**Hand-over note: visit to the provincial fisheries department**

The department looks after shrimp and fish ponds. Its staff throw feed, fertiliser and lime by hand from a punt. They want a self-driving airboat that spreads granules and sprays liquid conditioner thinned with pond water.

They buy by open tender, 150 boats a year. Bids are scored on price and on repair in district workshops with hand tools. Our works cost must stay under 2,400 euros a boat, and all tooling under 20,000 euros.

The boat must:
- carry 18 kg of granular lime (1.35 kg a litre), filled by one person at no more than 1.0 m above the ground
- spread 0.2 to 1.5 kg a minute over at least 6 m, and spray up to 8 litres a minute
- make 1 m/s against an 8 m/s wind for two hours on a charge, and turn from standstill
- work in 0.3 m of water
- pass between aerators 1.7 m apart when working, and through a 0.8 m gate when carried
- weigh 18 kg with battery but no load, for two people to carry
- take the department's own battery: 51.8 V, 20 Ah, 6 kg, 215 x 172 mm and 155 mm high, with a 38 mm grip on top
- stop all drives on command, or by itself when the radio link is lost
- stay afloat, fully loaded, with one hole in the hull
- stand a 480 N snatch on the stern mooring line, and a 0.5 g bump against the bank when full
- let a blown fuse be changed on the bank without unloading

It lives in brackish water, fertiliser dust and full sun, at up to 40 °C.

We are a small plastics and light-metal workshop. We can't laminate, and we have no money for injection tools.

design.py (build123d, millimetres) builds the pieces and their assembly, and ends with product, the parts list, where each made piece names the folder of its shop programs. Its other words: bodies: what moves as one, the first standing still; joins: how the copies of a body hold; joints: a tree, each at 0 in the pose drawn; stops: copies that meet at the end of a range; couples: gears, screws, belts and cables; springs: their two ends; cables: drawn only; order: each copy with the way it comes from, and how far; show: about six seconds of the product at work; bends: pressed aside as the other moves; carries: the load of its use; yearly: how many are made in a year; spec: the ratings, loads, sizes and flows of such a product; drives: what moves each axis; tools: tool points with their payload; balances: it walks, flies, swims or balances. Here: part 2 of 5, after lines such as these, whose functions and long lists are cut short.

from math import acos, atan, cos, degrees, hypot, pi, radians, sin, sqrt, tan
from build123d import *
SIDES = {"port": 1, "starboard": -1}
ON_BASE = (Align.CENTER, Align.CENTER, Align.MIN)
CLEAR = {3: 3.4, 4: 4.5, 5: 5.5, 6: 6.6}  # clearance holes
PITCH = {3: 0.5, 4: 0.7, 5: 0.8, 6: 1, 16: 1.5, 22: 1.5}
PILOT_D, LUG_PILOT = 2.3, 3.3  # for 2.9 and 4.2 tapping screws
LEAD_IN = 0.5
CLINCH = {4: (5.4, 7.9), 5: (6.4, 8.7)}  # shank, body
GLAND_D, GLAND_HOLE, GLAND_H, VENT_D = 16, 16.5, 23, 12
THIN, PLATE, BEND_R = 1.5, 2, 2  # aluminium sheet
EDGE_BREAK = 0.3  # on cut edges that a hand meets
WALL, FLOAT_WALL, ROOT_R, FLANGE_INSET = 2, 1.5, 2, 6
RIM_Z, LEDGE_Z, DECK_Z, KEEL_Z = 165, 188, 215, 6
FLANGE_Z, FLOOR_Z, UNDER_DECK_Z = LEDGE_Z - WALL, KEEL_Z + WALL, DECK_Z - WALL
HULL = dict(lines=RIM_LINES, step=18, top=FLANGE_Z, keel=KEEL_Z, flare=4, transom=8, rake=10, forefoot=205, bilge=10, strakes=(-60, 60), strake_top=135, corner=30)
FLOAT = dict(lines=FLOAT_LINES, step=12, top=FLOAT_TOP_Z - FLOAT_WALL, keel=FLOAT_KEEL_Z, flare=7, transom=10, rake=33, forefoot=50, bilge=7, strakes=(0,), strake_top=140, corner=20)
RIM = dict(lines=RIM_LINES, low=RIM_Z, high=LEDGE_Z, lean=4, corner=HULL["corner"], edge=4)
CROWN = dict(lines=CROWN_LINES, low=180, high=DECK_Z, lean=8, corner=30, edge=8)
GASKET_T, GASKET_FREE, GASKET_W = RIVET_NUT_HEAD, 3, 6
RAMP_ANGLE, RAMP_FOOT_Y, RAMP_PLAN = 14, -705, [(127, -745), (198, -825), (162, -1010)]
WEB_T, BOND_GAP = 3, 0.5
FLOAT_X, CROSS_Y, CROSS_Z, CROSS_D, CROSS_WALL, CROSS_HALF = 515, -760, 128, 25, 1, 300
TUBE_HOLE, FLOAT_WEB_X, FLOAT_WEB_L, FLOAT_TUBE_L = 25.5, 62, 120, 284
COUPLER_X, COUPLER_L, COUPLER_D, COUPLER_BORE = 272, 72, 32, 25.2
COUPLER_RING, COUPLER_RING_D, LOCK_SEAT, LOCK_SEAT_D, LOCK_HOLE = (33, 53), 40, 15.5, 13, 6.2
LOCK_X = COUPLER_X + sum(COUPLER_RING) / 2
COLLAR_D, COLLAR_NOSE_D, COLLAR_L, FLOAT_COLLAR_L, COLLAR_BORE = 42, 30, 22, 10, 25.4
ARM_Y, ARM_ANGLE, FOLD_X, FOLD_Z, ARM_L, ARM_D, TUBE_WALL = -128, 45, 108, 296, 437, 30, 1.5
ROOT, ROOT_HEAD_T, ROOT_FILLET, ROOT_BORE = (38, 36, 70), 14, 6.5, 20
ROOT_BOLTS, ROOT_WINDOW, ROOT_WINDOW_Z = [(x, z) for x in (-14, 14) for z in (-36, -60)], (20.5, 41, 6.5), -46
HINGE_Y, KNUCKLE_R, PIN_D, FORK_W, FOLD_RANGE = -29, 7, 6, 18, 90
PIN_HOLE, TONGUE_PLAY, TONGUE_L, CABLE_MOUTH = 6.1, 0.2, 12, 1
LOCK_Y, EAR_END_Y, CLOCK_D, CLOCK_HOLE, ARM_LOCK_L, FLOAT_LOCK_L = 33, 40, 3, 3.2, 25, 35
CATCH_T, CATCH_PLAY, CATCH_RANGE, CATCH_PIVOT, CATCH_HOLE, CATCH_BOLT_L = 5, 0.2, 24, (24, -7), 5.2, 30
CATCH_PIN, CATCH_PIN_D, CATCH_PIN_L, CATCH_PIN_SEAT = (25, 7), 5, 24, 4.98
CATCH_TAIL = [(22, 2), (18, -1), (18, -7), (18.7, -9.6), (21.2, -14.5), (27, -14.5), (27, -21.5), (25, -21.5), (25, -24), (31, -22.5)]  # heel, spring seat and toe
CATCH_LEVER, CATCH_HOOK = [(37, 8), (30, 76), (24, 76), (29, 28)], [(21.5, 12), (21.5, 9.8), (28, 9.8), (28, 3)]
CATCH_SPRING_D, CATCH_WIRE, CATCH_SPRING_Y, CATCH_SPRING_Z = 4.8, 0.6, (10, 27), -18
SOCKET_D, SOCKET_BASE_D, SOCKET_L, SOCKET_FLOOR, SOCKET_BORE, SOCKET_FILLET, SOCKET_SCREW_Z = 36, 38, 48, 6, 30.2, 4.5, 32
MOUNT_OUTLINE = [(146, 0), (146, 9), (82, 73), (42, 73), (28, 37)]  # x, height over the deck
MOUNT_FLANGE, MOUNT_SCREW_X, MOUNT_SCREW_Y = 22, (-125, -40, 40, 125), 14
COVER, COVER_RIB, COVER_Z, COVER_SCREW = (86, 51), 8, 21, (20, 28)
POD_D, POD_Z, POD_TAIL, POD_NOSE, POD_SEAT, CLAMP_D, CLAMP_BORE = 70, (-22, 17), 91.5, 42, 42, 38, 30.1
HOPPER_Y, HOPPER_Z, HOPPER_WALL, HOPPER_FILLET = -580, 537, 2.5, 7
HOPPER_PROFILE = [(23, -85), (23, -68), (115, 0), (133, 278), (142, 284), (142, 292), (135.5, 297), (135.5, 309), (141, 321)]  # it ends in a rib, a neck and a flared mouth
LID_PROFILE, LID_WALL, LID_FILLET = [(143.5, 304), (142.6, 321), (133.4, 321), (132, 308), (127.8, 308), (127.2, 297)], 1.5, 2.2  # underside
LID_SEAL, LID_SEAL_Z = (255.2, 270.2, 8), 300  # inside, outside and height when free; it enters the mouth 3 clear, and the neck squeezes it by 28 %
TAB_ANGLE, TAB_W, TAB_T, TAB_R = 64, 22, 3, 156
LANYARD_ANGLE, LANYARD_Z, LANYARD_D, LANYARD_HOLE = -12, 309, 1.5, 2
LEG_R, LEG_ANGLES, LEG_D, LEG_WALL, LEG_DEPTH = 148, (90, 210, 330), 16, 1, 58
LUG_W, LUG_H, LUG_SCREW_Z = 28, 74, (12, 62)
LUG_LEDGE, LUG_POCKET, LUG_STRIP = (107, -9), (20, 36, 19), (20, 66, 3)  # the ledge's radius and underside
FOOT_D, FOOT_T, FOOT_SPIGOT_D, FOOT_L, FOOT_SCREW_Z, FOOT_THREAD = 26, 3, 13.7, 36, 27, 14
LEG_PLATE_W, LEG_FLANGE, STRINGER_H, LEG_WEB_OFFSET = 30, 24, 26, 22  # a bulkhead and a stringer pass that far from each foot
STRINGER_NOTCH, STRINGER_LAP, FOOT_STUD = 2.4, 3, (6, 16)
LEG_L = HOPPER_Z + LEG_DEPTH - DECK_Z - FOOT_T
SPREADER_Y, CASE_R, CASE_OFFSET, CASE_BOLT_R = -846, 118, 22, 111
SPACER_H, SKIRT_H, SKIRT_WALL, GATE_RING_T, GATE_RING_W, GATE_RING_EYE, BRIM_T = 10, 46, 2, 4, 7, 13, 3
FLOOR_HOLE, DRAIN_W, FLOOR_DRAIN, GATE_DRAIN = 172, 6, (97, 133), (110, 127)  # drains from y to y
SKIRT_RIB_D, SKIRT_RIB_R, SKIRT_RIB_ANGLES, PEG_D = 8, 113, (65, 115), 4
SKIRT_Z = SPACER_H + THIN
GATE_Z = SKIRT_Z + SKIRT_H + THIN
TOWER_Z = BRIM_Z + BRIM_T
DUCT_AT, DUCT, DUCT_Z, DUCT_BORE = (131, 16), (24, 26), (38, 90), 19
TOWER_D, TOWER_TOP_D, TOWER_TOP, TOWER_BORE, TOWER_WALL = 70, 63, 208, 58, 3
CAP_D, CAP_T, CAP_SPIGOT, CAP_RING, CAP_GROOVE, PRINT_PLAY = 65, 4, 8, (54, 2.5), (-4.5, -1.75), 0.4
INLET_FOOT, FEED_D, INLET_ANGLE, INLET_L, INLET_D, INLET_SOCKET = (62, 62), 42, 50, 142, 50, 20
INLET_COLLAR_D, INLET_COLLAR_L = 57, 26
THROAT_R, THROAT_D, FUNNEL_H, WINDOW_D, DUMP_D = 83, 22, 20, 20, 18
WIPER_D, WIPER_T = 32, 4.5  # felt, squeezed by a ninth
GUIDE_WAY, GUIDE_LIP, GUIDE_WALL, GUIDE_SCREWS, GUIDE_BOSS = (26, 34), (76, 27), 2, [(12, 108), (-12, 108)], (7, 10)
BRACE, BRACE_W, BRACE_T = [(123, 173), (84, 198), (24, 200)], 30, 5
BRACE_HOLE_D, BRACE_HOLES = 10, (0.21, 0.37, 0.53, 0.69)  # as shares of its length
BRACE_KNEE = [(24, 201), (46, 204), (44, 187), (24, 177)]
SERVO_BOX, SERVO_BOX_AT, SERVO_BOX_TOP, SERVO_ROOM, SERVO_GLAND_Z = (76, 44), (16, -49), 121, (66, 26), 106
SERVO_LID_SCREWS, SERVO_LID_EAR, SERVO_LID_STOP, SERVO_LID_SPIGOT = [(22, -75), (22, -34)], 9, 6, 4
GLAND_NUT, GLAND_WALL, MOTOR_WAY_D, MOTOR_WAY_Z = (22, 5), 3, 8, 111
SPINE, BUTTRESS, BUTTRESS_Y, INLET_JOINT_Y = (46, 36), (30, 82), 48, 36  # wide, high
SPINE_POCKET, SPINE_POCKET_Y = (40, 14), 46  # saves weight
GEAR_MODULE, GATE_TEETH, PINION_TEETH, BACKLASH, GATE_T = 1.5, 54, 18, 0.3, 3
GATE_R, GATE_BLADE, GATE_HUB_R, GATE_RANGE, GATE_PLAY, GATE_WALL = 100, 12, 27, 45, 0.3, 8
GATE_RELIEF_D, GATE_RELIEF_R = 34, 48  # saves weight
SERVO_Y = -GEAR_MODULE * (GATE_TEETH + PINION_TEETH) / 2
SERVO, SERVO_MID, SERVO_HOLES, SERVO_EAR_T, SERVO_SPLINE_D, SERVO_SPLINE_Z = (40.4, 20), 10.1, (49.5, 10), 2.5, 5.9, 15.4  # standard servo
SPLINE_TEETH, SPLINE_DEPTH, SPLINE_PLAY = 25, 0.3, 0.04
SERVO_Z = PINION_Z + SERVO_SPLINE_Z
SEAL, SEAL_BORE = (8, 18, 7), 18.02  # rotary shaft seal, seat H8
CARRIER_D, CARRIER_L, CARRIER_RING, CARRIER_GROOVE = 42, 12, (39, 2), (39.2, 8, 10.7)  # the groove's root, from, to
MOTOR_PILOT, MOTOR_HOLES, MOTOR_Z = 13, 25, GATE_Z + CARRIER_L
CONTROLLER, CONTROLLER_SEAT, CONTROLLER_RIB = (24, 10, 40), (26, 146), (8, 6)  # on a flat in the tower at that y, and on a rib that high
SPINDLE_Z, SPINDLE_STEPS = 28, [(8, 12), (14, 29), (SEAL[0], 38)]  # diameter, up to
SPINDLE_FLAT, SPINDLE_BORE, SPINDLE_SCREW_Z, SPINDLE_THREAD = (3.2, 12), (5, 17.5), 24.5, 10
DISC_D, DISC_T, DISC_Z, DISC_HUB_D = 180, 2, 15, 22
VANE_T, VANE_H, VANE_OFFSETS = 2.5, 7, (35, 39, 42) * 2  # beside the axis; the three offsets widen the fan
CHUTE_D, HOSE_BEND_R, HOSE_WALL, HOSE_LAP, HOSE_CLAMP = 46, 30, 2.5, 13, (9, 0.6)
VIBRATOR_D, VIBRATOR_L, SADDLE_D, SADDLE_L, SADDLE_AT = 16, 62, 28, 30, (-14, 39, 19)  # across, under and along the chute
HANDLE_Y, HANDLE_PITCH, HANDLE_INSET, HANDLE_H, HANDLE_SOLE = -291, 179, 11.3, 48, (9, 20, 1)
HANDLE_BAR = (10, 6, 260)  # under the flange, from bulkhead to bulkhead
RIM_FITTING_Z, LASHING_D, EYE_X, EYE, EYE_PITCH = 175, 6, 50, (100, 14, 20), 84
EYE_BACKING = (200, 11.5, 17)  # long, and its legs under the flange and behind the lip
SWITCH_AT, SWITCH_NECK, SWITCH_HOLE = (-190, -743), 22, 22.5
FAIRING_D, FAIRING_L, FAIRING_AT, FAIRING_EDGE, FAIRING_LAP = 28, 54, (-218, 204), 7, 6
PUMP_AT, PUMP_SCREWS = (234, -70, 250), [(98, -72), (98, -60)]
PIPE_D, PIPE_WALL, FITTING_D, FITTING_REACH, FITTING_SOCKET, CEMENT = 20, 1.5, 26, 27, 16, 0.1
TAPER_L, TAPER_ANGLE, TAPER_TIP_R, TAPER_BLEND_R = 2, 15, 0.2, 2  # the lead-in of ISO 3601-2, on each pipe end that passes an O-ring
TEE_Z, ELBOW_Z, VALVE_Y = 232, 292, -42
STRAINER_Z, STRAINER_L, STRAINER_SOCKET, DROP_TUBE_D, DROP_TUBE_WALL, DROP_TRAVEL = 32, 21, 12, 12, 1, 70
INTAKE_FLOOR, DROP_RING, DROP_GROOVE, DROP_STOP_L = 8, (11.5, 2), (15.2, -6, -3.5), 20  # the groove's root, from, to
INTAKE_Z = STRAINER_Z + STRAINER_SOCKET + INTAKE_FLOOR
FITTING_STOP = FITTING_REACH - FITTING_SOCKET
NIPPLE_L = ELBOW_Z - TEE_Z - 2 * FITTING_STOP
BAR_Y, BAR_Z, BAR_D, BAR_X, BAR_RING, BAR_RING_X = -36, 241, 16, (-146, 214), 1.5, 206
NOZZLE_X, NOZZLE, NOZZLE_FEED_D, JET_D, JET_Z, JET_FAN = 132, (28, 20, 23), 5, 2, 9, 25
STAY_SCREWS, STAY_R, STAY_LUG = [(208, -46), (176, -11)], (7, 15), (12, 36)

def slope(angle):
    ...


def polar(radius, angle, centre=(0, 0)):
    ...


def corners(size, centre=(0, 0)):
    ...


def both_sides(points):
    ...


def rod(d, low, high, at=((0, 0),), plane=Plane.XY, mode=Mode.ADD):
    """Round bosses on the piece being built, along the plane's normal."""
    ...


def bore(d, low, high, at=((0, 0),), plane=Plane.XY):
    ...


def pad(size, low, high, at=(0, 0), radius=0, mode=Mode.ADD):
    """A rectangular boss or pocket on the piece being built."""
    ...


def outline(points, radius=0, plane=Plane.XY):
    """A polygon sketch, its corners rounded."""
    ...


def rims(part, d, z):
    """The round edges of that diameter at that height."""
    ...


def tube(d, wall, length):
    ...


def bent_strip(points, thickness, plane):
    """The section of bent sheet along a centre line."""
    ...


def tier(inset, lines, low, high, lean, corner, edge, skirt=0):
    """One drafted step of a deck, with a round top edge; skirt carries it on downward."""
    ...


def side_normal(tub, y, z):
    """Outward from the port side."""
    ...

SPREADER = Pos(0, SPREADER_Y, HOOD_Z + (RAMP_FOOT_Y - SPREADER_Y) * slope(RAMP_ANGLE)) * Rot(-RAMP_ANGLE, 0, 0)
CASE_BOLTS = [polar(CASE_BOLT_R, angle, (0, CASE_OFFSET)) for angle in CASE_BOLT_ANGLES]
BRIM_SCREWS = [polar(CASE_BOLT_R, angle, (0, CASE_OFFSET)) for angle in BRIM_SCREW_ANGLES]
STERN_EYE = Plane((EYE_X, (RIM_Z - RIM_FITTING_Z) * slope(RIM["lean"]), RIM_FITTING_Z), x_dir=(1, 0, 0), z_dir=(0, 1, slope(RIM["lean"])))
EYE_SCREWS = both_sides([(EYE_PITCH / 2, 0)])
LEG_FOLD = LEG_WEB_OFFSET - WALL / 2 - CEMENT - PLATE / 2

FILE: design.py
def make_leg_backing():
    """Carries a foot's clinch stud, its top at z = 0; one flange is bonded to a bulkhead, the other to a stringer."""
    with BuildPart() as bracket:
        for plane in (Plane.XZ, Plane.YZ):
            extrude(bent_strip([(-LEG_PLATE_W / 2, -PLATE / 2), (LEG_FOLD, -PLATE / 2), (LEG_FOLD, -LEG_FLANGE)], PLATE, plane), amount=LEG_PLATE_W / 2, both=True)
        bore(FOOT_STUD[0], -PLATE, 0)
    return bracket.part


EYE_HEEL = Pos(EYE_X, (RIM_Z - FLANGE_Z + WALL + PLATE / 2) * slope(RIM["lean"]) - WALL - PLATE / 2, FLANGE_Z - WALL)
EYE_NUTS = [STERN_EYE.location * Pos(x, y, -WALL - PLATE) * Rot(180, 0, 0) for x, y in EYE_SCREWS]
EYE_BACKING_HOLES = [Plane(EYE_HEEL.inverse() * nut) for nut in EYE_NUTS]


def make_eye_backing():
    """An angle, bonded behind the deck's lip and under the hull's flange, which is z = 0; it spreads the line's pull along the stern."""
    length, under, behind = EYE_BACKING
    heel = (0, -PLATE / 2)
    with BuildPart() as angle:
        extrude(bent_strip([(-under, -PLATE / 2), heel, polar(behind, RIM["lean"] - 90, heel)], PLATE, Plane.YZ), amount=length / 2, both=True)
        for plane in EYE_BACKING_HOLES:
            bore(CLINCH[4][0], -2 * PLATE, 1, plane=plane)
    return angle.part


HANDLE_BAR_HOLES = [(0, (HANDLE_BAR[2] + end * HANDLE_PITCH) / 2) for end in (1, -1)]


def make_handle_bar():
    with BuildPart() as bar:
        pad(HANDLE_BAR, 0, HANDLE_BAR[2])
        bore(CLEAR[5], -HANDLE_BAR[1], HANDLE_BAR[1], HANDLE_BAR_HOLES, Plane.XZ)
    return bar.part


# ---------------------------------------------------------------- outriggers

FLOAT_TUBE_X = CROSS_HALF + 1
HULL_NORMAL, FLOAT_NORMAL = side_normal(HULL, CROSS_Y, CROSS_Z), side_normal(FLOAT, 0, CROSS_Z)


def make_cross_tube():
    return tube(CROSS_D, CROSS_WALL, 2 * CROSS_HALF)


def make_float_tube():
    with BuildPart() as piece:
        add(tube(CROSS_D, CROSS_WALL, FLOAT_TUBE_L))
        bore(LOCK_HOLE, -CROSS_D, CROSS_D, [(0, LOCK_X - FLOAT_TUBE_X)], Plane.YZ)
    return piece.part


COUPLER_PROFILE = [
    (COUPLER_D / 2 - 1, 0),
    (COUPLER_D / 2, 1),
    (COUPLER_D / 2, COUPLER_RING[0] - 4),
    (COUPLER_RING_D / 2, COUPLER_RING[0]),
    (COUPLER_RING_D / 2, COUPLER_RING[1]),
    (COUPLER_D / 2, COUPLER_RING[1] + 4),
    (COUPLER_D / 2, COUPLER_L - 1),
    (COUPLER_D / 2 - 1, COUPLER_L),
]


def make_coupler():
    """The lock screw passes the near wall and the float's tube, and is held in the far wall."""
    with BuildPart() as coupler:
        revolve(outline([(0, 0), *COUPLER_PROFILE, (0, COUPLER_L)], plane=Plane.XZ), axis=Axis.Z)
        bore(COUPLER_BORE, 0, COUPLER_L)
        chamfer(rims(coupler, COUPLER_BORE, 0) + rims(coupler, COUPLER_BORE, COUPLER_L), LEAD_IN)
        bore(6, -COUPLER_RING_D, 0, [(0, LOCK_X - COUPLER_X)], Plane.YZ)
        bore(LOCK_HOLE, 0, COUPLER_RING_D, [(0, LOCK_X - COUPLER_X)], Plane.YZ)
        bore(LOCK_SEAT_D, LOCK_SEAT, COUPLER_RING_D, [(0, LOCK_X - COUPLER_X)], Plane.YZ)
    return coupler.part


def collar(normal, length):
    """Lies flat on a flared side; its bore leans so that the tube is level."""
    with BuildPart() as piece:
        revolve(outline([(0, 0), (COLLAR_D / 2, 0), (COLLAR_D / 2, WEB_T), (COLLAR_NOSE_D / 2 + 2, length), (0, length)], plane=Plane.XZ), axis=Axis.Z)
        bore(COLLAR_BORE, -length, 2 * length, plane=Plane(Rot(0, degrees(acos(normal.X)), 0)))
    return piece.part


def make_hull_collar():
    return collar(HULL_NORMAL, COLLAR_L)


def make_float_collar():
    return collar(FLOAT_NORMAL, FLOAT_COLLAR_L)


# ---------------------------------------------------------------- arms

ARMS = [Pos(side * FOLD_X, ARM_Y, FOLD_Z) * Rot(0, side * ARM_ANGLE, 0) for side in SIDES.values()]
MOUNT_BOLTS = [(spot.X, spot.Z - DECK_Z) for arm in ARMS for spot in [(arm * Pos(x, 0, z)).position for x, z in ROOT_BOLTS]]
FORK_FLOOR_Y, EAR_W = HINGE_Y + KNUCKLE_R, FORK_W - TONGUE_PLAY
CATCH_X = (EAR_W + CATCH_T) / 2 + CATCH_PLAY
CATCH_POCKETS = both_sides([(CATCH_X, CATCH_SPRING_Z)])  # one root serves either side


def make_mount_plate():
    """Stands on the deck with its inner face at y = 0."""
    with BuildPart() as plate:
        extrude(bent_strip([(PLATE / 2, MOUNT_OUTLINE[2][1]), (PLATE / 2, PLATE / 2), (MOUNT_FLANGE, PLATE / 2)], PLATE, Plane.YZ), amount=MOUNT_OUTLINE[0][0], both=True)
        extrude(outline(both_sides(MOUNT_OUTLINE), plane=Plane.XZ), amount=2 * MOUNT_FLANGE, both=True, mode=Mode.INTERSECT)
        crest = plate.edges().filter_by(Plane.XZ).filter_by(lambda e: e.center().Z > MOUNT_OUTLINE[1][1])
        toe = plate.faces().sort_by(Axis.Y)[-1].edges().sort_by(Axis.Z)[-1]
        chamfer([*crest, toe], EDGE_BREAK)
        bore(CLEAR[4], -PLATE, 0, MOUNT_BOLTS, Plane.XZ)
        bore(CLEAR[3], -PLATE, 0, both_sides([COVER_SCREW]), Plane.XZ)
        bore(CLEAR[5], 0, PLATE, [(x, MOUNT_SCREW_Y) for x in MOUNT_SCREW_X])
    return plate.part


def make_cable_cover():
    with BuildPart() as cover:
        pad((COVER[0], ROOT[1]), 0, COVER[1])
        chamfer(cover.faces().sort_by(Axis.Z)[-1].edges(), 1)
        pad((COVER[0], ROOT[1] - 2 * WALL), 0, COVER[1] - WALL, mode=Mode.SUBTRACT)
        for rib in corners((2 * COVER_SCREW[0], ROOT[1] - COVER_RIB)):
            pad((COVER_RIB, COVER_RIB), 0, COVER[1] - WALL, rib)
        bore(PILOT_D, -ROOT[1], ROOT[1], both_sides([(COVER_SCREW[0], COVER_SCREW[1] - COVER_Z)]), Plane.XZ)
    return cover.part


def root_profile():
    """The root seen along its hinge: shank, head, knuckle forward and lock ear aft."""
    shank, nose = ROOT[1] / 2, HINGE_Y - KNUCKLE_R
    with BuildSketch(Plane.YZ) as side:
        with BuildLine():
            Polyline((nose, KNUCKLE_R), (nose, -ROOT_HEAD_T), (-shank, -ROOT_HEAD_T), (-shank, -ROOT[2]), (shank, -ROOT[2]), (shank, -ROOT_HEAD_T), (EAR_END_Y, -ROOT_HEAD_T), (EAR_END_Y, 0), (FORK_FLOOR_Y, 0), (FORK_FLOOR_Y, KNUCKLE_R))
            CenterArc((HINGE_Y, KNUCKLE_R), KNUCKLE_R, 0, 180)
        make_face()
        fillet(side.vertices().filter_by(lambda v: abs(v.Y + ROOT_HEAD_T) < 0.01), ROOT_FILLET)
    return side.sketch


def root_window():  # saves weight
    with BuildSketch(Plane.XZ) as window:
        with Locations((0, ROOT_WINDOW_Z)):
            RectangleRounded(*ROOT_WINDOW)
    return window.sketch


def make_arm_root():
    with BuildPart() as root:
        extrude(root_profile(), amount=ROOT[0] / 2, both=True)
        pad((FORK_W, 4 * KNUCKLE_R), -ROOT[2], ROOT[2], (0, HINGE_Y - KNUCKLE_R), mode=Mode.SUBTRACT)
        for side in SIDES.values():
            pad((ROOT[0], ROOT[1]), -ROOT[2], 0, (side * (ROOT[0] + EAR_W) / 2, ROOT[1]), mode=Mode.SUBTRACT)
        bore(CATCH_HOLE, -ROOT[0], ROOT[0], [CATCH_PIVOT], Plane.YZ)
        bore(CATCH_HOLE, -ROOT[1] / 2, -CATCH_SPRING_Y[0], CATCH_POCKETS, Plane.XZ)
        bore(ROOT_BORE, -ROOT[2], 0)
        chamfer(rims(root, ROOT_BORE, 0), CABLE_MOUTH)
        bore(6, -ROOT[2], 0, [(0, LOCK_Y)])
        bore(PIN_HOLE, -ROOT[0], ROOT[0], [(HINGE_Y, KNUCKLE_R)], Plane.YZ)
        bore(CLEAR[4], -ROOT[1], ROOT[1], ROOT_BOLTS, Plane.XZ)
        extrude(root_window(), amount=ROOT[1], both=True, mode=Mode.SUBTRACT)
    return root.part


def socket_profile():
    """The socket's base: a tongue forward, which is also the stop when folded, and a lock ear aft."""
    nose = HINGE_Y - TONGUE_L
    with BuildSketch() as base:
        Circle(SOCKET_BASE_D / 2)
        with Locations((0, (nose + EAR_END_Y) / 2)):
            RectangleRounded(EAR_W, EAR_END_Y - nose, 2)
        fillet(base.vertices().filter_by(lambda v: abs(hypot(v.X, v.Y) - SOCKET_BASE_D / 2) < 0.01 and abs(v.Y) > 1), SOCKET_FILLET)
    return base.sketch


def make_arm_socket():
    with BuildPart() as socket:
        extrude(socket_profile(), amount=2 * KNUCKLE_R)
        rod(SOCKET_D, 0, SOCKET_L)
        bore(SOCKET_BORE, SOCKET_FLOOR, SOCKET_L)
        chamfer(rims(socket, SOCKET_BORE, SOCKET_L), LEAD_IN)
        bore(ROOT_BORE, 0, SOCKET_FLOOR)
        chamfer(rims(socket, ROOT_BORE, 0), CABLE_MOUTH)
        bore(CLEAR[6], 0, SOCKET_L, [(0, LOCK_Y)])
        bore(PIN_HOLE, -FORK_W, FORK_W, [(HINGE_Y, KNUCKLE_R)], Plane.YZ)
        bore(CATCH_PIN_SEAT, -FORK_W, FORK_W, [CATCH_PIN], Plane.YZ)
        bore(CLOCK_D, 0, SOCKET_D, [(0, SOCKET_SCREW_Z)], Plane.XZ)
    return socket.part


def make_arm_catch():
    """A hook with a ramp and a thumb lever; x is aft, y along the arm. Its pin lies aft of its pivot, so that the thrust draws it shut."""
    with BuildPart() as catch:
        with BuildSketch() as side:
            add(outline(CATCH_TAIL + CATCH_LEVER + CATCH_HOOK))
            fillet(side.vertices().filter_by(lambda v: v.X >= CATCH_PIVOT[0] and v.Y > 0), 2)
        extrude(amount=CATCH_T)
        bore(CATCH_HOLE, 0, CATCH_T, [CATCH_PIVOT])
    return catch.part


def make_catch_spring():
    return tube(CATCH_SPRING_D, CATCH_WIRE, CATCH_SPRING_Y[1] - CATCH_SPRING_Y[0])


ARM_TUBE_L = ARM_L - POD_SEAT - SOCKET_FLOOR


def make_arm_tube():
    with BuildPart() as piece:
        add(tube(ARM_D, TUBE_WALL, ARM_TUBE_L))
        bore(CLOCK_HOLE, 0, ARM_D, [(0, SOCKET_SCREW_Z - SOCKET_FLOOR)], Plane.XZ)
    return piece.part


# ---------------------------------------------------------------- hopper


def hopper_body(inset=0, past=0):
    """The hopper's solid shape, its shoulder at z = 0; past carries both ends on."""
    (spout_r, low), *knees, (rim_r, high) = HOPPER_PROFILE
    flare = (rim_r - knees[-1][0]) / (high - knees[-1][1])
    with BuildPart() as body:
        with BuildSketch(Plane.XZ) as section:
            add(outline(both_sides([(spout_r, low - 50), *knees, (rim_r + 50 * flare, high + 50)])))
            fillet(section.vertices().filter_by(lambda v: low < v.Y < high), HOPPER_FILLET)
            if inset:
                offset(amount=-inset)
            with Locations((0, low - past)):
                Rectangle(2 * rim_r, high - low + 2 * past, align=Align.MIN, mode=Mode.INTERSECT)
        revolve(axis=Axis.Z)
    return body.part


def on_hopper_wall(z):
    """On the outside of the tapered wall, toward +x, facing out."""
    (low_r, low), (high_r, high) = HOPPER_PROFILE[2:4]
    taper = (high_r - low_r) / (high - low)
    return Plane((low_r + taper * z, 0, z), x_dir=(0, 1, 0), z_dir=(1, 0, -taper))


LUG_SCREWS = [Rot(0, 0, angle) * on_hopper_wall(z).location for angle in LEG_ANGLES for z in LUG_SCREW_Z]
LANYARD_EYE = Rot(0, 0, LANYARD_ANGLE) * Pos(LID_PROFILE[0][0] + LID_WALL, 0, LANYARD_Z) * Plane.YZ.location


def make_hopper():
    with BuildPart() as hopper:
        add(hopper_body())
        add(hopper_body(HOPPER_WALL, 1), mode=Mode.SUBTRACT)
        for place in LUG_SCREWS:
            bore(CLEAR[4], -2 * HOPPER_WALL, 1, plane=Plane(place))
    return hopper.part


def lid_body(grow, skirt=0):
    """What the lid covers, or with grow its outside."""
    (skirt_r, low), (top_r, top), *dish = LID_PROFILE
    flare = (skirt_r - top_r) / (top - low)
    with BuildPart() as body:
        with BuildSketch(Plane.XZ) as section:
            add(outline(both_sides([(skirt_r + 40 * flare, low - 40), (top_r, top), *dish])))
            fillet(section.vertices().filter_by(lambda v: abs(v.X) < top_r - 1), LID_FILLET)
            fillet(section.vertices().filter_by(lambda v: abs(v.X) > top_r - 1 and v.Y > low), LID_WALL)
            if grow:
                offset(amount=grow)
            with Locations((0, dish[-1][1] - skirt)):
                Rectangle(2 * top_r, top, align=Align.MIN, mode=Mode.INTERSECT)
        revolve(axis=Axis.Z)
    return body.part


def make_hopper_lid():
    """Pushed on by hand: its dish plugs the hopper's neck on a foam ring, which a step in the dish drives in."""
    (_, low), _, (dish_r, _) = LID_PROFILE[:3]
    with BuildPart() as lid:
        add(lid_body(LID_WALL))
        add(lid_body(0, 1), mode=Mode.SUBTRACT)
        add(tube(2 * TAB_R, TAB_R - dish_r, low), mode=Mode.SUBTRACT)
        bore(LANYARD_HOLE, -2 * LID_WALL, 1, plane=Plane(LANYARD_EYE))
    return lid.part


def make_lid_seal():
    return make_ring(*LID_SEAL)


def make_lid_tab():
    """A finger's hold on the skirt, to peel the lid off."""
    (skirt_r, low), (top_r, top) = LID_PROFILE[:2]
    gap = LID_WALL + CEMENT
    back = skirt_r + gap + TAB_T
    with BuildPart() as tab:
        revolve(outline([(skirt_r + gap, low), (TAB_R, low), (TAB_R, low + TAB_T), (back, low + 2 * TAB_T), (back, top), (top_r + gap, top)], plane=Plane.XZ), axis=Axis.Z)
        pad((TAB_R, TAB_W), low, top, (TAB_R, 0), mode=Mode.INTERSECT)
    return tab.part


LUG_FACE = on_hopper_wall(sum(LUG_SCREW_Z) / 2)


def make_leg_socket():
    """The hopper's shoulder sits on its ledge, so that the screws carry no weight."""
    ledge_r, ledge_z = LUG_LEDGE
    with BuildPart() as socket:
        with BuildSketch(Plane.XY.offset(ledge_z)):
            with Locations((LEG_R - LUG_W, 0)):
                SlotCenterToCenter(2 * LUG_W, LUG_W)
        extrude(amount=LUG_H - ledge_z)
        fillet(socket.faces().sort_by(Axis.Z)[-1].edges(), 10)
        split(bisect_by=Plane.YZ.offset(ledge_r))
        add(hopper_body(), mode=Mode.SUBTRACT)
        bore(LEG_D + PRINT_PLAY, ledge_z, LEG_DEPTH, [(LEG_R, 0)])
        chamfer(rims(socket, LEG_D + PRINT_PLAY, ledge_z), LEAD_IN)
        with BuildSketch(LUG_FACE) as pocket:  # saves weight, gabled to print
            Rectangle(*LUG_POCKET[:2])
            chamfer(pocket.vertices().group_by(Axis.Y)[-1], LUG_POCKET[0] / 2 - LEAD_IN)
        extrude(amount=LUG_POCKET[2], both=True, mode=Mode.SUBTRACT)
        for z in LUG_SCREW_Z:
            bore(LUG_PILOT, -1, 16, plane=on_hopper_wall(z))
    return socket.part


STRIP_FACE = LUG_FACE.offset(-HOPPER_WALL - LUG_STRIP[2])


def make_socket_strip():
    """Inside the hopper; it spreads the pull of a socket's screws over the soft wall."""
    with BuildPart() as strip:
        pad(LUG_STRIP, 0, 2 * LUG_STRIP[2], radius=6)
        add(STRIP_FACE.to_local_coords(hopper_body(HOPPER_WALL + CEMENT)), mode=Mode.INTERSECT)
        bore(CLEAR[4], 0, 2 * LUG_STRIP[2], [(0, STRIP_FACE.to_local_coords(on_hopper_wall(z).origin).Y) for z in LUG_SCREW_Z])
    return strip.part


def make_leg():
    with BuildPart() as leg:
        add(tube(LEG_D, LEG_WALL, LEG_L))
        bore(CLEAR[4], 0, LEG_D, [(0, FOOT_SCREW_Z - FOOT_T)], Plane.YZ)
    return leg.part


FOOT_PROFILE = [(FOOT_D / 2, 0), (FOOT_D / 2, FOOT_T), (FOOT_SPIGOT_D / 2, FOOT_T), (FOOT_SPIGOT_D / 2, FOOT_L - 1), (FOOT_SPIGOT_D / 2 - 1, FOOT_L)]


def make_leg_foot():
    with BuildPart() as foot:
        revolve(outline([(0, 0), *FOOT_PROFILE, (0, FOOT_L)], plane=Plane.XZ), axis=Axis.Z)
        bore(6, 0, FOOT_THREAD)
        bore(6 - PITCH[6], 0, FOOT_THREAD + 3)
        bore(4, -FOOT_D, FOOT_D, [(0, FOOT_SCREW_Z)], Plane.YZ)
    return foot.part


# ---------------------------------------------------------------- spreader

CASE_CENTRE = [(0, CASE_OFFSET)]
INLET = Plane((0, *INLET_FOOT), x_dir=(1, 0, 0), z_dir=(0, *polar(1, INLET_ANGLE)))
THROAT, PARKED_WINDOW = [(0, THROAT_R)], [polar(THROAT_R, 90 - GATE_RANGE)]
SKIRT_RIBS = [polar(SKIRT_RIB_R, angle, *CASE_CENTRE) for angle in SKIRT_RIB_ANGLES]
MOTOR_SCREWS = both_sides([(MOTOR_HOLES / 2, 0)])
SERVO_SCREWS = corners(SERVO_HOLES, (SERVO_MID, SERVO_Y))
SERVO_ROOM_AT, SERVO_POCKET = (SERVO_BOX_AT[0] - 2, SERVO_Y), [side + 0.6 for side in SERVO]
SERVO_GLAND = Plane((SERVO_BOX_AT[0] + SERVO_BOX[0] / 2, SERVO_Y, SERVO_GLAND_Z), x_dir=(0, 1, 0), z_dir=(1, 0, 0))


def drain(start, end):
    """A slot through a plate of the case at its lowest side, for wash water."""
    with BuildSketch() as slot:
        with Locations((0, (start + end) / 2)):
            SlotOverall(end - start, DRAIN_W, rotation=90)
    extrude(slot.sketch, amount=THIN, mode=Mode.SUBTRACT)


def make_spreader_floor():
    with BuildPart() as plate:
        rod(2 * CASE_R, 0, THIN, CASE_CENTRE)
        chamfer(plate.edges().filter_by(GeomType.CIRCLE), EDGE_BREAK)
        bore(CLEAR[4], 0, THIN, CASE_BOLTS)
        bore(CLEAR[3], 0, THIN, SKIRT_RIBS)
        bore(FLOOR_HOLE, 0, THIN)  # dust falls out under the disc
        drain(*FLOOR_DRAIN)
    return plate.part


def make_spreader_skirt():
    """Guards the disc's aft half. Two ribs take the floor's screws and peg the gate plate; the duct to port guides the cable."""
    boss = 2 * (CASE_R - CASE_BOLT_R) - 1
    low, high = (z - SKIRT_Z for z in DUCT_Z)
    with BuildPart() as skirt:
        rod(2 * CASE_R, 0, SKIRT_H, CASE_CENTRE)
        bore(2 * (CASE_R - SKIRT_WALL), 0, SKIRT_H, CASE_CENTRE)
        split(bisect_by=Plane.ZX.offset(CASE_BOLTS[0][1]))
        rod(boss, 0, SKIRT_H, CASE_BOLTS)
        rod(SKIRT_RIB_D, 0, SKIRT_H, SKIRT_RIBS)
        rod(PEG_D, SKIRT_H, SKIRT_H + WEB_T, SKIRT_RIBS)
        chamfer(rims(skirt, PEG_D, SKIRT_H + WEB_T), LEAD_IN)
        bore(PILOT_D, 0, 10, SKIRT_RIBS)
        pad(DUCT, low, high, DUCT_AT, 6)
        pad((8, boss), low, SKIRT_H, (CASE_R + 2, DUCT_AT[1] + 1))
        bore(DUCT_BORE, low, high, [DUCT_AT])
        bore(CLEAR[4], 0, SKIRT_H, CASE_BOLTS)
    return skirt.part


def make_gate_plate():
    """Carries the disc motor, and gives its heat to the air that the disc fans."""
    with BuildPart() as plate:
        rod(2 * CASE_R, 0, THIN, CASE_CENTRE)
        bore(CLEAR[4], 0, THIN, CASE_BOLTS + BRIM_SCREWS + SKIRT_RIBS)
        bore(CLEAR[3], 0, THIN, GUIDE_SCREWS + MOTOR_SCREWS)
        bore(SPINDLE_STEPS[1][0] + 2, 0, THIN)
        bore(THROAT_D, 0, THIN, THROAT)
        bore(DUMP_D, 0, THIN, PARKED_WINDOW)  # empties the shut gate's window
        bore(8, 0, THIN, [(0, SERVO_Y)])  # room for the pinion's screw
        drain(*GATE_DRAIN)
    return plate.part


def make_feed_guide():
    """Leads the granules from the gate to their place on the disc."""
    top, (boss_d, boss_h), (width, length) = GATE_Z - THIN, GUIDE_BOSS, GUIDE_WAY

    def ends(wall):
        with BuildSketch(*[Plane((0, aft - length / 2, z)) for aft, z in (GUIDE_LIP, (THROAT_R + THROAT_D / 2 + 1, top))]) as both:
            SlotOverall(length + 2 * wall, width + 2 * wall, rotation=90)
        return both.sketch.faces()

    with BuildPart() as guide:
        loft(ends(GUIDE_WALL), ruled=True)
        extrude(outline([(width / 2, THROAT_R), *GUIDE_SCREWS, (-width / 2, THROAT_R)], plane=Plane.XY.offset(top)), amount=-WEB_T)
        rod(boss_d, top - boss_h, top, GUIDE_SCREWS)
        loft(ends(0), ruled=True, mode=Mode.SUBTRACT)
        bore(PILOT_D, top - boss_h, top, GUIDE_SCREWS)
    return guide.part

def make_gate_ring():
    """Spaces brim and gate plate; its cross wall shuts the gears off from the shutter."""
    with BuildPart() as ring:
        rod(2 * CASE_R, 0, GATE_RING_T, CASE_CENTRE)
        bore(2 * (CASE_R - GATE_RING_W), 0, GATE_RING_T, CASE_CENTRE)
        rod(GATE_RING_EYE, 0, GATE_RING_T, CASE_BOLTS + BRIM_SCREWS + [polar(CASE_BOLT_R, angle, *CASE_CENTRE) for angle in SKIRT_RIB_ANGLES])
        pad((2 * SKIRT_RIB_R, GATE_WALL), 0, GATE_RING_T)
        bore(2 * (GATE_HUB_R + BOND_GAP), 0, GATE_RING_T)
        bore(CLEAR[4], 0, GATE_RING_T, CASE_BOLTS + BRIM_SCREWS + SKIRT_RIBS)
    return ring.part


def make_gate_wiper():
    """Walls the throat down to the shutter, and gives way to a granule that is caught."""
    return make_ring(THROAT_D, WIPER_D, WIPER_T)


def gear_outline(teeth, first):
    """20 degree involute teeth, each flank an arc; a tooth points along the angle first."""
    pitch = GEAR_MODULE * teeth / 2
    base, tip, root = pitch * cos(radians(20)), pitch + GEAR_MODULE, pitch - 1.25 * GEAR_MODULE

    def half_tooth(r):
        roll = acos(min(base / r, 1))
        return degrees((pi * GEAR_MODULE - BACKLASH) / (4 * pitch) + slope(20) - radians(20) - tan(roll) + roll)

    foot = max(base, root)
    with BuildSketch() as gear:
        with BuildLine():
            for k in range(teeth):
                mid, step = first + 360 * k / teeth, 360 / teeth
                for side in (1, -1):
                    ThreePointArc(*[polar(r, mid + side * half_tooth(r)) for r in (foot, (foot + tip) / 2, tip)])
                    if root < foot:
                        Line(*[polar(r, mid + side * half_tooth(r)) for r in (root, foot)])
                Line(polar(tip, mid - half_tooth(tip)), polar(tip, mid + half_tooth(tip)))
                Line(polar(root, mid + half_tooth(root)), polar(root, mid + step - half_tooth(root)))
        make_face()
    return gear.sketch


def sector(radius, start, end):
    with BuildSketch() as fan:
        with BuildLine():
            arc = CenterArc((0, 0), radius, start, end - start)
            Polyline(arc @ 1, (0, 0), arc @ 0)
        make_face()
    return fan.sketch


def make_gate():
    """A shutter aft, whose window walls the flow, and a toothed sector forward; drawn shut, it opens anticlockwise."""
    tooth = 360 / GATE_TEETH
    with BuildPart() as gate:
        with BuildSketch():
            add(gear_outline(GATE_TEETH, 270 + tooth / 2))
            add(sector(GATE_R, 270 - 10 * tooth, 270 + 3 * tooth), mode=Mode.INTERSECT)
            add(sector(GATE_R, 90 - GATE_RANGE - GATE_BLADE, 90 + GATE_BLADE))
            Circle(GATE_HUB_R)
        extrude(amount=GATE_T)
        bore(CARRIER_D + GATE_PLAY, 0, GATE_T)
        bore(WINDOW_D, 0, GATE_T, PARKED_WINDOW)
        bore(GATE_RELIEF_D, 0, GATE_T, [polar(GATE_RELIEF_R, 90 - GATE_RANGE / 2)])
    return gate.part


def spline_points(play=0):
    """The 25-tooth spline of a standard servo."""
    return [polar((SERVO_SPLINE_D + play) / 2 - SPLINE_DEPTH * (k % 2), 180 * k / SPLINE_TEETH) for k in range(2 * SPLINE_TEETH)]


def make_gate_pinion():
    with BuildPart() as pinion:
        extrude(gear_outline(PINION_TEETH, 90), amount=GATE_T, dir=(0, 0, 1))
        extrude(outline(spline_points(SPLINE_PLAY)), amount=GATE_T, mode=Mode.SUBTRACT)
    return pinion.part


def make_spreader_brim():
    with BuildPart() as brim:
        rod(2 * CASE_R, 0, BRIM_T, CASE_CENTRE)
        bore(WIPER_D, 0, BRIM_T, THROAT)
        pad(SERVO_POCKET, 0, BRIM_T, (SERVO_MID, SERVO_Y), mode=Mode.SUBTRACT)
        bore(CARRIER_D + PRINT_PLAY, 0, BRIM_T)
        bore(CLEAR[3], 0, BRIM_T, SERVO_SCREWS)  # room for the screws' tips
        bore(CLEAR[4], 0, BRIM_T, CASE_BOLTS + BRIM_SCREWS)
    return brim.part


def tower_cone(grow=0, mode=Mode.ADD):
    with Locations((0, 0, TOWER_Z)):
        Cone(TOWER_D / 2 + grow, TOWER_TOP_D / 2 + grow, TOWER_TOP - TOWER_Z, align=ON_BASE, mode=mode)


def servo_box(low, high):
    """The box's outline, with an ear for the lid's forward screw."""
    x, y = SERVO_LID_SCREWS[0]
    pad(SERVO_BOX, low, high, SERVO_BOX_AT, 5)
    pad((SERVO_LID_EAR, 2 * SERVO_LID_EAR), low, high, (x, y + SERVO_LID_EAR / 2), 4)


def make_motor_tower():
    """Houses disc motor, controller and gate servo; the motor goes in from below, and its carrier plugs the tower's foot."""
    neck, (seat_y, seat_z) = TOWER_TOP - CAP_SPIGOT, CONTROLLER_SEAT
    with BuildPart() as room:
        with Locations((0, 0, MOTOR_Z)):
            Cone(TOWER_D / 2 - TOWER_WALL, TOWER_BORE / 2, neck - MOTOR_Z, align=ON_BASE)
        pad((TOWER_D, TOWER_D), MOTOR_Z, seat_z + CONTROLLER[2], (0, seat_y + TOWER_D / 2), mode=Mode.SUBTRACT)
        pad(CONTROLLER_RIB, MOTOR_Z, seat_z, (0, seat_y), mode=Mode.SUBTRACT)
    with BuildPart() as tower:
        tower_cone()
        servo_box(TOWER_Z, SERVO_BOX_TOP)
        for width, height in (SPINE, BUTTRESS):
            pad((width, INLET_JOINT_Y), TOWER_Z, TOWER_Z + height, (0, INLET_JOINT_Y / 2))
        add(room.part, mode=Mode.SUBTRACT)
        bore(TOWER_BORE, neck, TOWER_TOP)
        bore(CARRIER_D + PRINT_PLAY, TOWER_Z, MOTOR_Z)
        chamfer(rims(tower, TOWER_BORE, TOWER_TOP) + rims(tower, CARRIER_D + PRINT_PLAY, TOWER_Z), LEAD_IN)
        # servo room, and the cable's way through it to the motor
        pad(SERVO_ROOM, SERVO_Z - SERVO_EAR_T, SERVO_BOX_TOP, SERVO_ROOM_AT, 2, Mode.SUBTRACT)
        pad(SERVO_POCKET, TOWER_Z, SERVO_Z, (SERVO_MID, SERVO_Y), mode=Mode.SUBTRACT)
        bore(PILOT_D, TOWER_Z, SERVO_Z, SERVO_SCREWS)
        bore(PILOT_D, SERVO_BOX_TOP - 10, SERVO_BOX_TOP, SERVO_LID_SCREWS)
        bore(MOTOR_WAY_D, 0, -SERVO_Y, [(0, MOTOR_WAY_Z)], Plane.XZ)
        # the gland's hole, and a slot that keeps its nut from turning
        flats, thick = GLAND_NUT
        bore(GLAND_HOLE, -GLAND_WALL, 0, plane=SERVO_GLAND)
        pad((thick, flats + PRINT_PLAY), SERVO_GLAND_Z - flats / sqrt(3) - 1, SERVO_BOX_TOP, (SERVO_GLAND.origin.X - GLAND_WALL - thick / 2, SERVO_Y), mode=Mode.SUBTRACT)
    return tower.part


def inlet_axis_y(z):
    return INLET_FOOT[0] + (z - INLET_FOOT[1]) / slope(INLET_ANGLE)


def make_spreader_inlet():
    """Its funnel narrows from the sides and the front only."""
    top, neck = TOWER_Z + SPINE[1], TOWER_Z + WALL
    mouth = Plane((0, inlet_axis_y(neck + FUNNEL_H), neck + FUNNEL_H))
    with BuildPart() as passage:
        rod(FEED_D, 0, INLET_L, plane=INLET)
        split(bisect_by=mouth)
    with BuildPart() as inlet:
        rod(INLET_COLLAR_D, INLET_L - INLET_COLLAR_L, INLET_L, plane=INLET)
        chamfer(inlet.edges().filter_by(GeomType.CIRCLE), 2)
        rod(INLET_D, -INLET_D, INLET_L - INLET_COLLAR_L, plane=INLET)
        split(bisect_by=Plane.XY.offset(TOWER_Z))
        rod(WIPER_D + 2 * WEB_T, TOWER_Z, TOWER_Z + 2 * WEB_T, THROAT)
        extrude(outline([(INLET_JOINT_Y, top), (INLET_JOINT_Y, TOWER_Z), *[(inlet_axis_y(z), z) for z in (TOWER_Z, top)]], plane=Plane.YZ), amount=SPINE[0] / 2, both=True)
        pad((BUTTRESS[0], BUTTRESS_Y), TOWER_Z, TOWER_Z + BUTTRESS[1], (0, BUTTRESS_Y / 2), 6)
        split(bisect_by=Plane.ZX.offset(INLET_JOINT_Y))
        pad(SPINE_POCKET, TOWER_Z, top - WEB_T, (0, SPINE_POCKET_Y), 2, Mode.SUBTRACT)
        add(passage.part, mode=Mode.SUBTRACT)
        with BuildSketch(Plane((0, THROAT_R, neck))):
            Circle(THROAT_D / 2)
        with BuildSketch(mouth):
            Ellipse(FEED_D / 2, FEED_D / 2 / sin(radians(INLET_ANGLE)))
        loft(ruled=True, mode=Mode.SUBTRACT)
        bore(THROAT_D, TOWER_Z, neck, THROAT)
        bore(CHUTE_D + PRINT_PLAY, INLET_L - INLET_SOCKET - PRINT_PLAY, INLET_L, plane=INLET)
    return inlet.part


def make_tower_brace():
    with BuildPart() as brace:
        with BuildSketch(Plane.YZ) as section:
            with BuildLine():
                arch = ThreePointArc(*BRACE)
            trace(line_width=BRACE_T)
            fillet(section.vertices(), THIN)
        extrude(amount=BRACE_W / 2, both=True)
        extrude(outline(BRACE_KNEE, THIN, Plane.YZ), amount=BRACE_W / 2, both=True)
        for u in BRACE_HOLES:
            bore(BRACE_HOLE_D, -BRACE_T, BRACE_T, plane=Plane((0, (arch @ u).X, (arch @ u).Y), z_dir=(0, -(arch % u).Y, (arch % u).X)))
        tower_cone(CEMENT, Mode.SUBTRACT)
        bore(INLET_COLLAR_D + 2 * CEMENT, 0, 2 * INLET_L, plane=INLET)
    return brace.part


def make_tower_cap():
    """Plugs the tower on an O-ring, squeezed by a fifth, and is prised off by its brim."""
    spigot, root, (low, high) = (TOWER_BORE - PRINT_PLAY) / 2, CAP_RING[0] / 2, CAP_GROOVE
    with BuildPart() as cap:
        rod(CAP_D, 0, CAP_T)
        chamfer(rims(cap, CAP_D, CAP_T), 2)
        revolve(outline([(0, 0), (spigot, 0), (spigot, high), (root, high), (root, low), (spigot, low - 2), (spigot, -CAP_SPIGOT), (0, -CAP_SPIGOT)], plane=Plane.XZ), axis=Axis.Z)
        bore(CAP_RING[0] - 2 * WALL, -CAP_SPIGOT, 0)
        bore(VENT_D, 0, CAP_T)
    return cap.part


def make_servo_lid():
    """Seats on two stops round its screws, with the gasket squeezed by a third."""
    with BuildPart() as lid:
        servo_box(0, WEB_T)
        chamfer(lid.faces().sort_by(Axis.Z)[-1].edges(), 1)
        bore(TOWER_D, 0, WEB_T)
        pad([side - PRINT_PLAY for side in SERVO_ROOM], -SERVO_LID_SPIGOT, 0, SERVO_ROOM_AT, 2)
        pad([side - PRINT_PLAY - 2 * WALL for side in SERVO_ROOM], -SERVO_LID_SPIGOT, 0, SERVO_ROOM_AT, 1, Mode.SUBTRACT)
        rod(SERVO_LID_STOP, -GASKET_T, 0, SERVO_LID_SCREWS)
        bore(CLEAR[3], -GASKET_T, WEB_T, SERVO_LID_SCREWS)
    return lid.part


def make_servo_gasket():
    with BuildPart() as gasket:
        pad(SERVO_BOX, 0, GASKET_FREE, SERVO_BOX_AT, 5)
        bore(TOWER_D, 0, GASKET_FREE)
        pad(SERVO_ROOM, 0, GASKET_FREE, SERVO_ROOM_AT, 2, Mode.SUBTRACT)
        bore(SERVO_LID_STOP + PRINT_PLAY, 0, GASKET_FREE, SERVO_LID_SCREWS)
    return gasket.part


def make_motor_carrier():
    """Centres motor and seal, and leads the motor's heat into the gate plate; its outside is the gate's pivot."""
    root, low, high = CARRIER_GROOVE
    with BuildPart() as carrier:
        rod(CARRIER_D, 0, low)
        rod(root, low, high)
        rod(CARRIER_D, high, CARRIER_L)
        bore(SEAL_BORE, 0, SEAL[2])
        bore(MOTOR_PILOT + CEMENT, 0, CARRIER_L)
        chamfer(rims(carrier, SEAL_BORE, 0) + rims(carrier, CARRIER_D, 0), LEAD_IN)
        bore(CLEAR[3], 0, CARRIER_L, MOTOR_SCREWS)
    return carrier.part


SPINDLE_L = SPINDLE_STEPS[-1][1]


def make_spindle():
    """Slips up through the seal on to the motor's shaft; its set screw lies in the open, under the gate plate."""
    with BuildPart() as spindle:
        for (d, high), low in zip(SPINDLE_STEPS, [0, *[z for _, z in SPINDLE_STEPS]]):
            rod(d, low, high)
        chamfer(rims(spindle, SPINDLE_STEPS[0][0], 0) + rims(spindle, SPINDLE_STEPS[-1][0], SPINDLE_L), LEAD_IN)
        pad((4, 10), 0, SPINDLE_FLAT[1], (SPINDLE_FLAT[0] + 2, 0), mode=Mode.SUBTRACT)
        bore(4, 0, SPINDLE_THREAD)
        bore(4 - PITCH[4], 0, SPINDLE_THREAD + 3)
        bore(SPINDLE_BORE[0], SPINDLE_L - SPINDLE_BORE[1], SPINDLE_L)
        bore(SPINDLE_BORE[0] - 0.2, SPINDLE_L - SPINDLE_BORE[1] - 1, SPINDLE_L)
        bore(4, 0, SPINDLE_STEPS[1][0], [(0, SPINDLE_SCREW_Z)], Plane.YZ)
    return spindle.part


def make_spreader_disc():
    seat, top = SPINDLE_Z - DISC_Z, SPINDLE_Z - DISC_Z + SPINDLE_FLAT[1] - 0.5
    with BuildPart() as disc:
        rod(DISC_D, 0, DISC_T)
        for k, aside in enumerate(VANE_OFFSETS):
            length = sqrt((DISC_D / 2) ** 2 - (aside + VANE_T) ** 2)
            with Locations(Rot(0, 0, 360 * k / len(VANE_OFFSETS)) * Pos(length / 2, aside, DISC_T)):
                Box(length, VANE_T, VANE_H, align=ON_BASE)
        rod(DISC_HUB_D, 0, top)
        with BuildSketch(Plane.XY.offset(seat)):
            Circle(SPINDLE_STEPS[0][0] / 2 + 0.1)
            split(bisect_by=Plane.YZ.offset(SPINDLE_FLAT[0] + 0.1), keep=Keep.BOTTOM)
        extrude(amount=top, mode=Mode.SUBTRACT)
        bore(CLEAR[4], 0, seat)
    return disc.part


# A hose bends forward from the hopper's spout on to the chute, which runs straight into the inlet
SPOUT_END = Vector(0, HOPPER_Y, HOPPER_Z + HOPPER_PROFILE[0][1])
CHUTE_END = (SPREADER * INLET.location * Pos(0, 0, INLET_L - INLET_SOCKET)).position - SPOUT_END
CHUTE_SLOPE = INLET_ANGLE - RAMP_ANGLE
HOSE_KNEE = Vector(0, 0, CHUTE_END.Z - CHUTE_END.Y * slope(CHUTE_SLOPE))
CHUTE_RUN = Plane(SPOUT_END + HOSE_KNEE, x_dir=(1, 0, 0), z_dir=CHUTE_END - HOSE_KNEE).offset(HOSE_BEND_R * slope((90 - CHUTE_SLOPE) / 2))
CHUTE_L = round((SPOUT_END + CHUTE_END - CHUTE_RUN.origin).length)
HOSE_D = CHUTE_D + 2 * HOSE_WALL


def make_chute():
    with BuildPart() as chute:
        add(make_ring(FEED_D, CHUTE_D, CHUTE_L))
        chamfer(rims(chute, FEED_D, 0) + rims(chute, CHUTE_D, CHUTE_L), 1)
    return chute.part


def make_chute_hose():
    """Shuts out rain, and takes up the scatter between hopper and hood; with it off, the hood lifts clear under the hopper."""
    with BuildPart() as hose:
        with BuildLine():
            FilletPolyline((0, 0, HOSE_LAP), HOSE_KNEE, CHUTE_RUN.offset(HOSE_LAP).origin - SPOUT_END, radius=HOSE_BEND_R)
        with BuildSketch(Plane.XY.offset(HOSE_LAP)):
            Circle(HOSE_D / 2)
            Circle(CHUTE_D / 2, mode=Mode.SUBTRACT)
        sweep()
    return hose.part


def make_hose_clamp():
    """Drawn tight, a little into the hose."""
    (width, band), inside = HOSE_CLAMP, HOSE_D - PRINT_PLAY
    with BuildPart() as clamp:
        rod(inside + 2 * band, -width / 2, width / 2)
        pad((9, 16), -width / 2, width / 2, (inside / 2 + 3, 0), 2)
        rod(7, 0, 14, [(inside / 2 + 4, 0)], Plane.XZ)
        bore(inside, -width, width)
    return clamp.part


def make_vibrator_saddle():
    """z is the chute's axis; the vibrator lies across it, underneath."""
    across, under, _ = SADDLE_AT
    with BuildPart() as saddle:
        rod(SADDLE_D, across - SADDLE_L / 2, across + SADDLE_L / 2, [(-under, 0)], Plane.YZ)
        chamfer(saddle.edges().filter_by(GeomType.CIRCLE), 3)
        pad((18, 16), -5, 11, (across + 3, -CHUTE_D / 2))
        bore(CHUTE_D + 0.2, -SADDLE_D, SADDLE_D)
        bore(VIBRATOR_D + PRINT_PLAY, -VIBRATOR_L, VIBRATOR_L, [(-under, 0)], Plane.YZ)
    return saddle.part


# ---------------------------------------------------------------- spray system and deck fittings

INTAKE_L = TEE_Z - FITTING_STOP - INTAKE_Z
TAPER_DROP = TAPER_L * slope(TAPER_ANGLE)


def push_in_pipe(d, wall, length, both_ends=False):
    """Its top end is tapered to less than the O-ring's bore, and rounded, so that it spreads the ring without cutting it."""
    with BuildPart() as pipe:
        rod(d, 0, length)
        for tip, shoulder in [(length, length - TAPER_L)] + [(0, TAPER_L)] * both_ends:
            chamfer(rims(pipe, d, tip), TAPER_L, TAPER_DROP, reference=pipe.faces().filter_by(GeomType.CYLINDER)[0])
            fillet(rims(pipe, d, shoulder), TAPER_BLEND_R)
            fillet(rims(pipe, d - 2 * TAPER_DROP, tip), TAPER_TIP_R)
        bore(d - 2 * wall, 0, length)
    return pipe.part


def make_intake_pipe():
    return tube(PIPE_D, PIPE_WALL, INTAKE_L)


def make_intake_gland():
    """Caps the intake pipe, and grips the drop tube with an O-ring, squeezed by a fifth."""
    root, low, high = DROP_GROOVE
    with BuildPart() as gland:
        rod(FITTING_D, -INTAKE_FLOOR, FITTING_SOCKET)
        bore(PIPE_D + 2 * CEMENT, 0, FITTING_SOCKET)
        bore(DROP_TUBE_D + PRINT_PLAY, -INTAKE_FLOOR, 0)
        chamfer(rims(gland, PIPE_D + 2 * CEMENT, FITTING_SOCKET) + rims(gland, DROP_TUBE_D + PRINT_PLAY, -INTAKE_FLOOR), LEAD_IN)
        revolve(outline([(0, low), (root / 2, low), (root / 2, high), (root / 2 - WALL, high + WALL), (0, high + WALL)], plane=Plane.XZ), axis=Axis.Z, mode=Mode.SUBTRACT)
    return gland.part


DROP_TUBE_L = INTAKE_Z - STRAINER_Z + DROP_TRAVEL + DROP_STOP_L


def make_drop_tube():
    return push_in_pipe(DROP_TUBE_D, DROP_TUBE_WALL, DROP_TUBE_L, both_ends=True)


def make_drop_stop():
    """Guides the drop tube's head in the intake pipe, and lands on the gland."""
    with BuildPart() as stop:
        outside = PIPE_D - 2 * PIPE_WALL - 2 * GATE_PLAY
        add(make_ring(DROP_TUBE_D + 2 * CEMENT, outside, DROP_STOP_L))
        chamfer(rims(stop, outside, DROP_STOP_L), LEAD_IN)
    return stop.part


def make_pipe_nipple():
    """Alike at both ends, so that it can't be cemented in the wrong way round."""
    return push_in_pipe(PIPE_D, PIPE_WALL, NIPPLE_L, both_ends=True)


BAR_OUTLETS = [side * NOZZLE_X - BAR_X[0] for side in SIDES.values()]


def make_spray_bar():
    with BuildPart() as bar:
        add(push_in_pipe(BAR_D, PIPE_WALL, BAR_X[1] - BAR_X[0]))
        bore(NOZZLE_FEED_D, 0, BAR_D, [(0, z) for z in BAR_OUTLETS], Plane.YZ)
    return bar.part


JETS = [Plane((0, 0, JET_Z), z_dir=(*polar(1, 90 + side * JET_FAN), slope(JET_FAN))) for side in (1, -1)]


def make_nozzle_block():
    """A saddle under the spray bar, with two jets that fan out astern."""
    with BuildPart() as nozzle:
        pad(NOZZLE, 0, NOZZLE[2], radius=5)
        bore(BAR_D + 0.2, -NOZZLE[0], NOZZLE[0], [(0, BAR_Z - DECK_Z)], Plane.YZ)
        bore(NOZZLE_FEED_D, JET_Z - 3, NOZZLE[2])
        for jet in JETS:
            bore(JET_D, 0, NOZZLE[1], plane=jet)
    return nozzle.part


def make_pipe_stay():
    """An eye on the port quarter that takes the water's drag off the intake."""
    pipe = (PUMP_AT[0], 0)
    (ax, ay), (bx, by) = STAY_SCREWS
    ear, eye = STAY_R
    with BuildPart() as stay:
        extrude(outline([(ax - ear, ay - ear), (ax + ear, ay - ear), (pipe[0] + eye, -eye), (pipe[0] + eye, eye), (pipe[0] - eye, eye), (bx - ear, by + ear), (bx - ear, by - ear)], 6), amount=THIN)
        pad(STAY_LUG, 0, THIN, (pipe[0], STAY_LUG[1] / 2), 5)
        bore(PIPE_D + 2 * BOND_GAP, 0, THIN, [pipe])
        bore(CLEAR[4], 0, THIN, STAY_SCREWS)
    return stay.part


def make_switch_fairing():
    """A blister on the crown's shoulder, which fends the isolator's nut."""
    with BuildPart() as fairing:
        for inset, mode in ((0, Mode.ADD), (WALL, Mode.SUBTRACT)):
            with BuildPart(Plane.XZ.offset(-SWITCH_AT[1]), mode=mode) as pod:
                with Locations(FAIRING_AT):
                    Cylinder(FAIRING_D / 2 - inset, FAIRING_L - 2 * inset)
                fillet(pod.edges().filter_by(GeomType.CIRCLE), FAIRING_EDGE - inset)
        add(tier(-CEMENT, **CROWN), mode=Mode.SUBTRACT)
        split(bisect_by=Plane.YZ.offset(FAIRING_AT[0] + FAIRING_LAP), keep=Keep.BOTTOM)
    return fairing.part
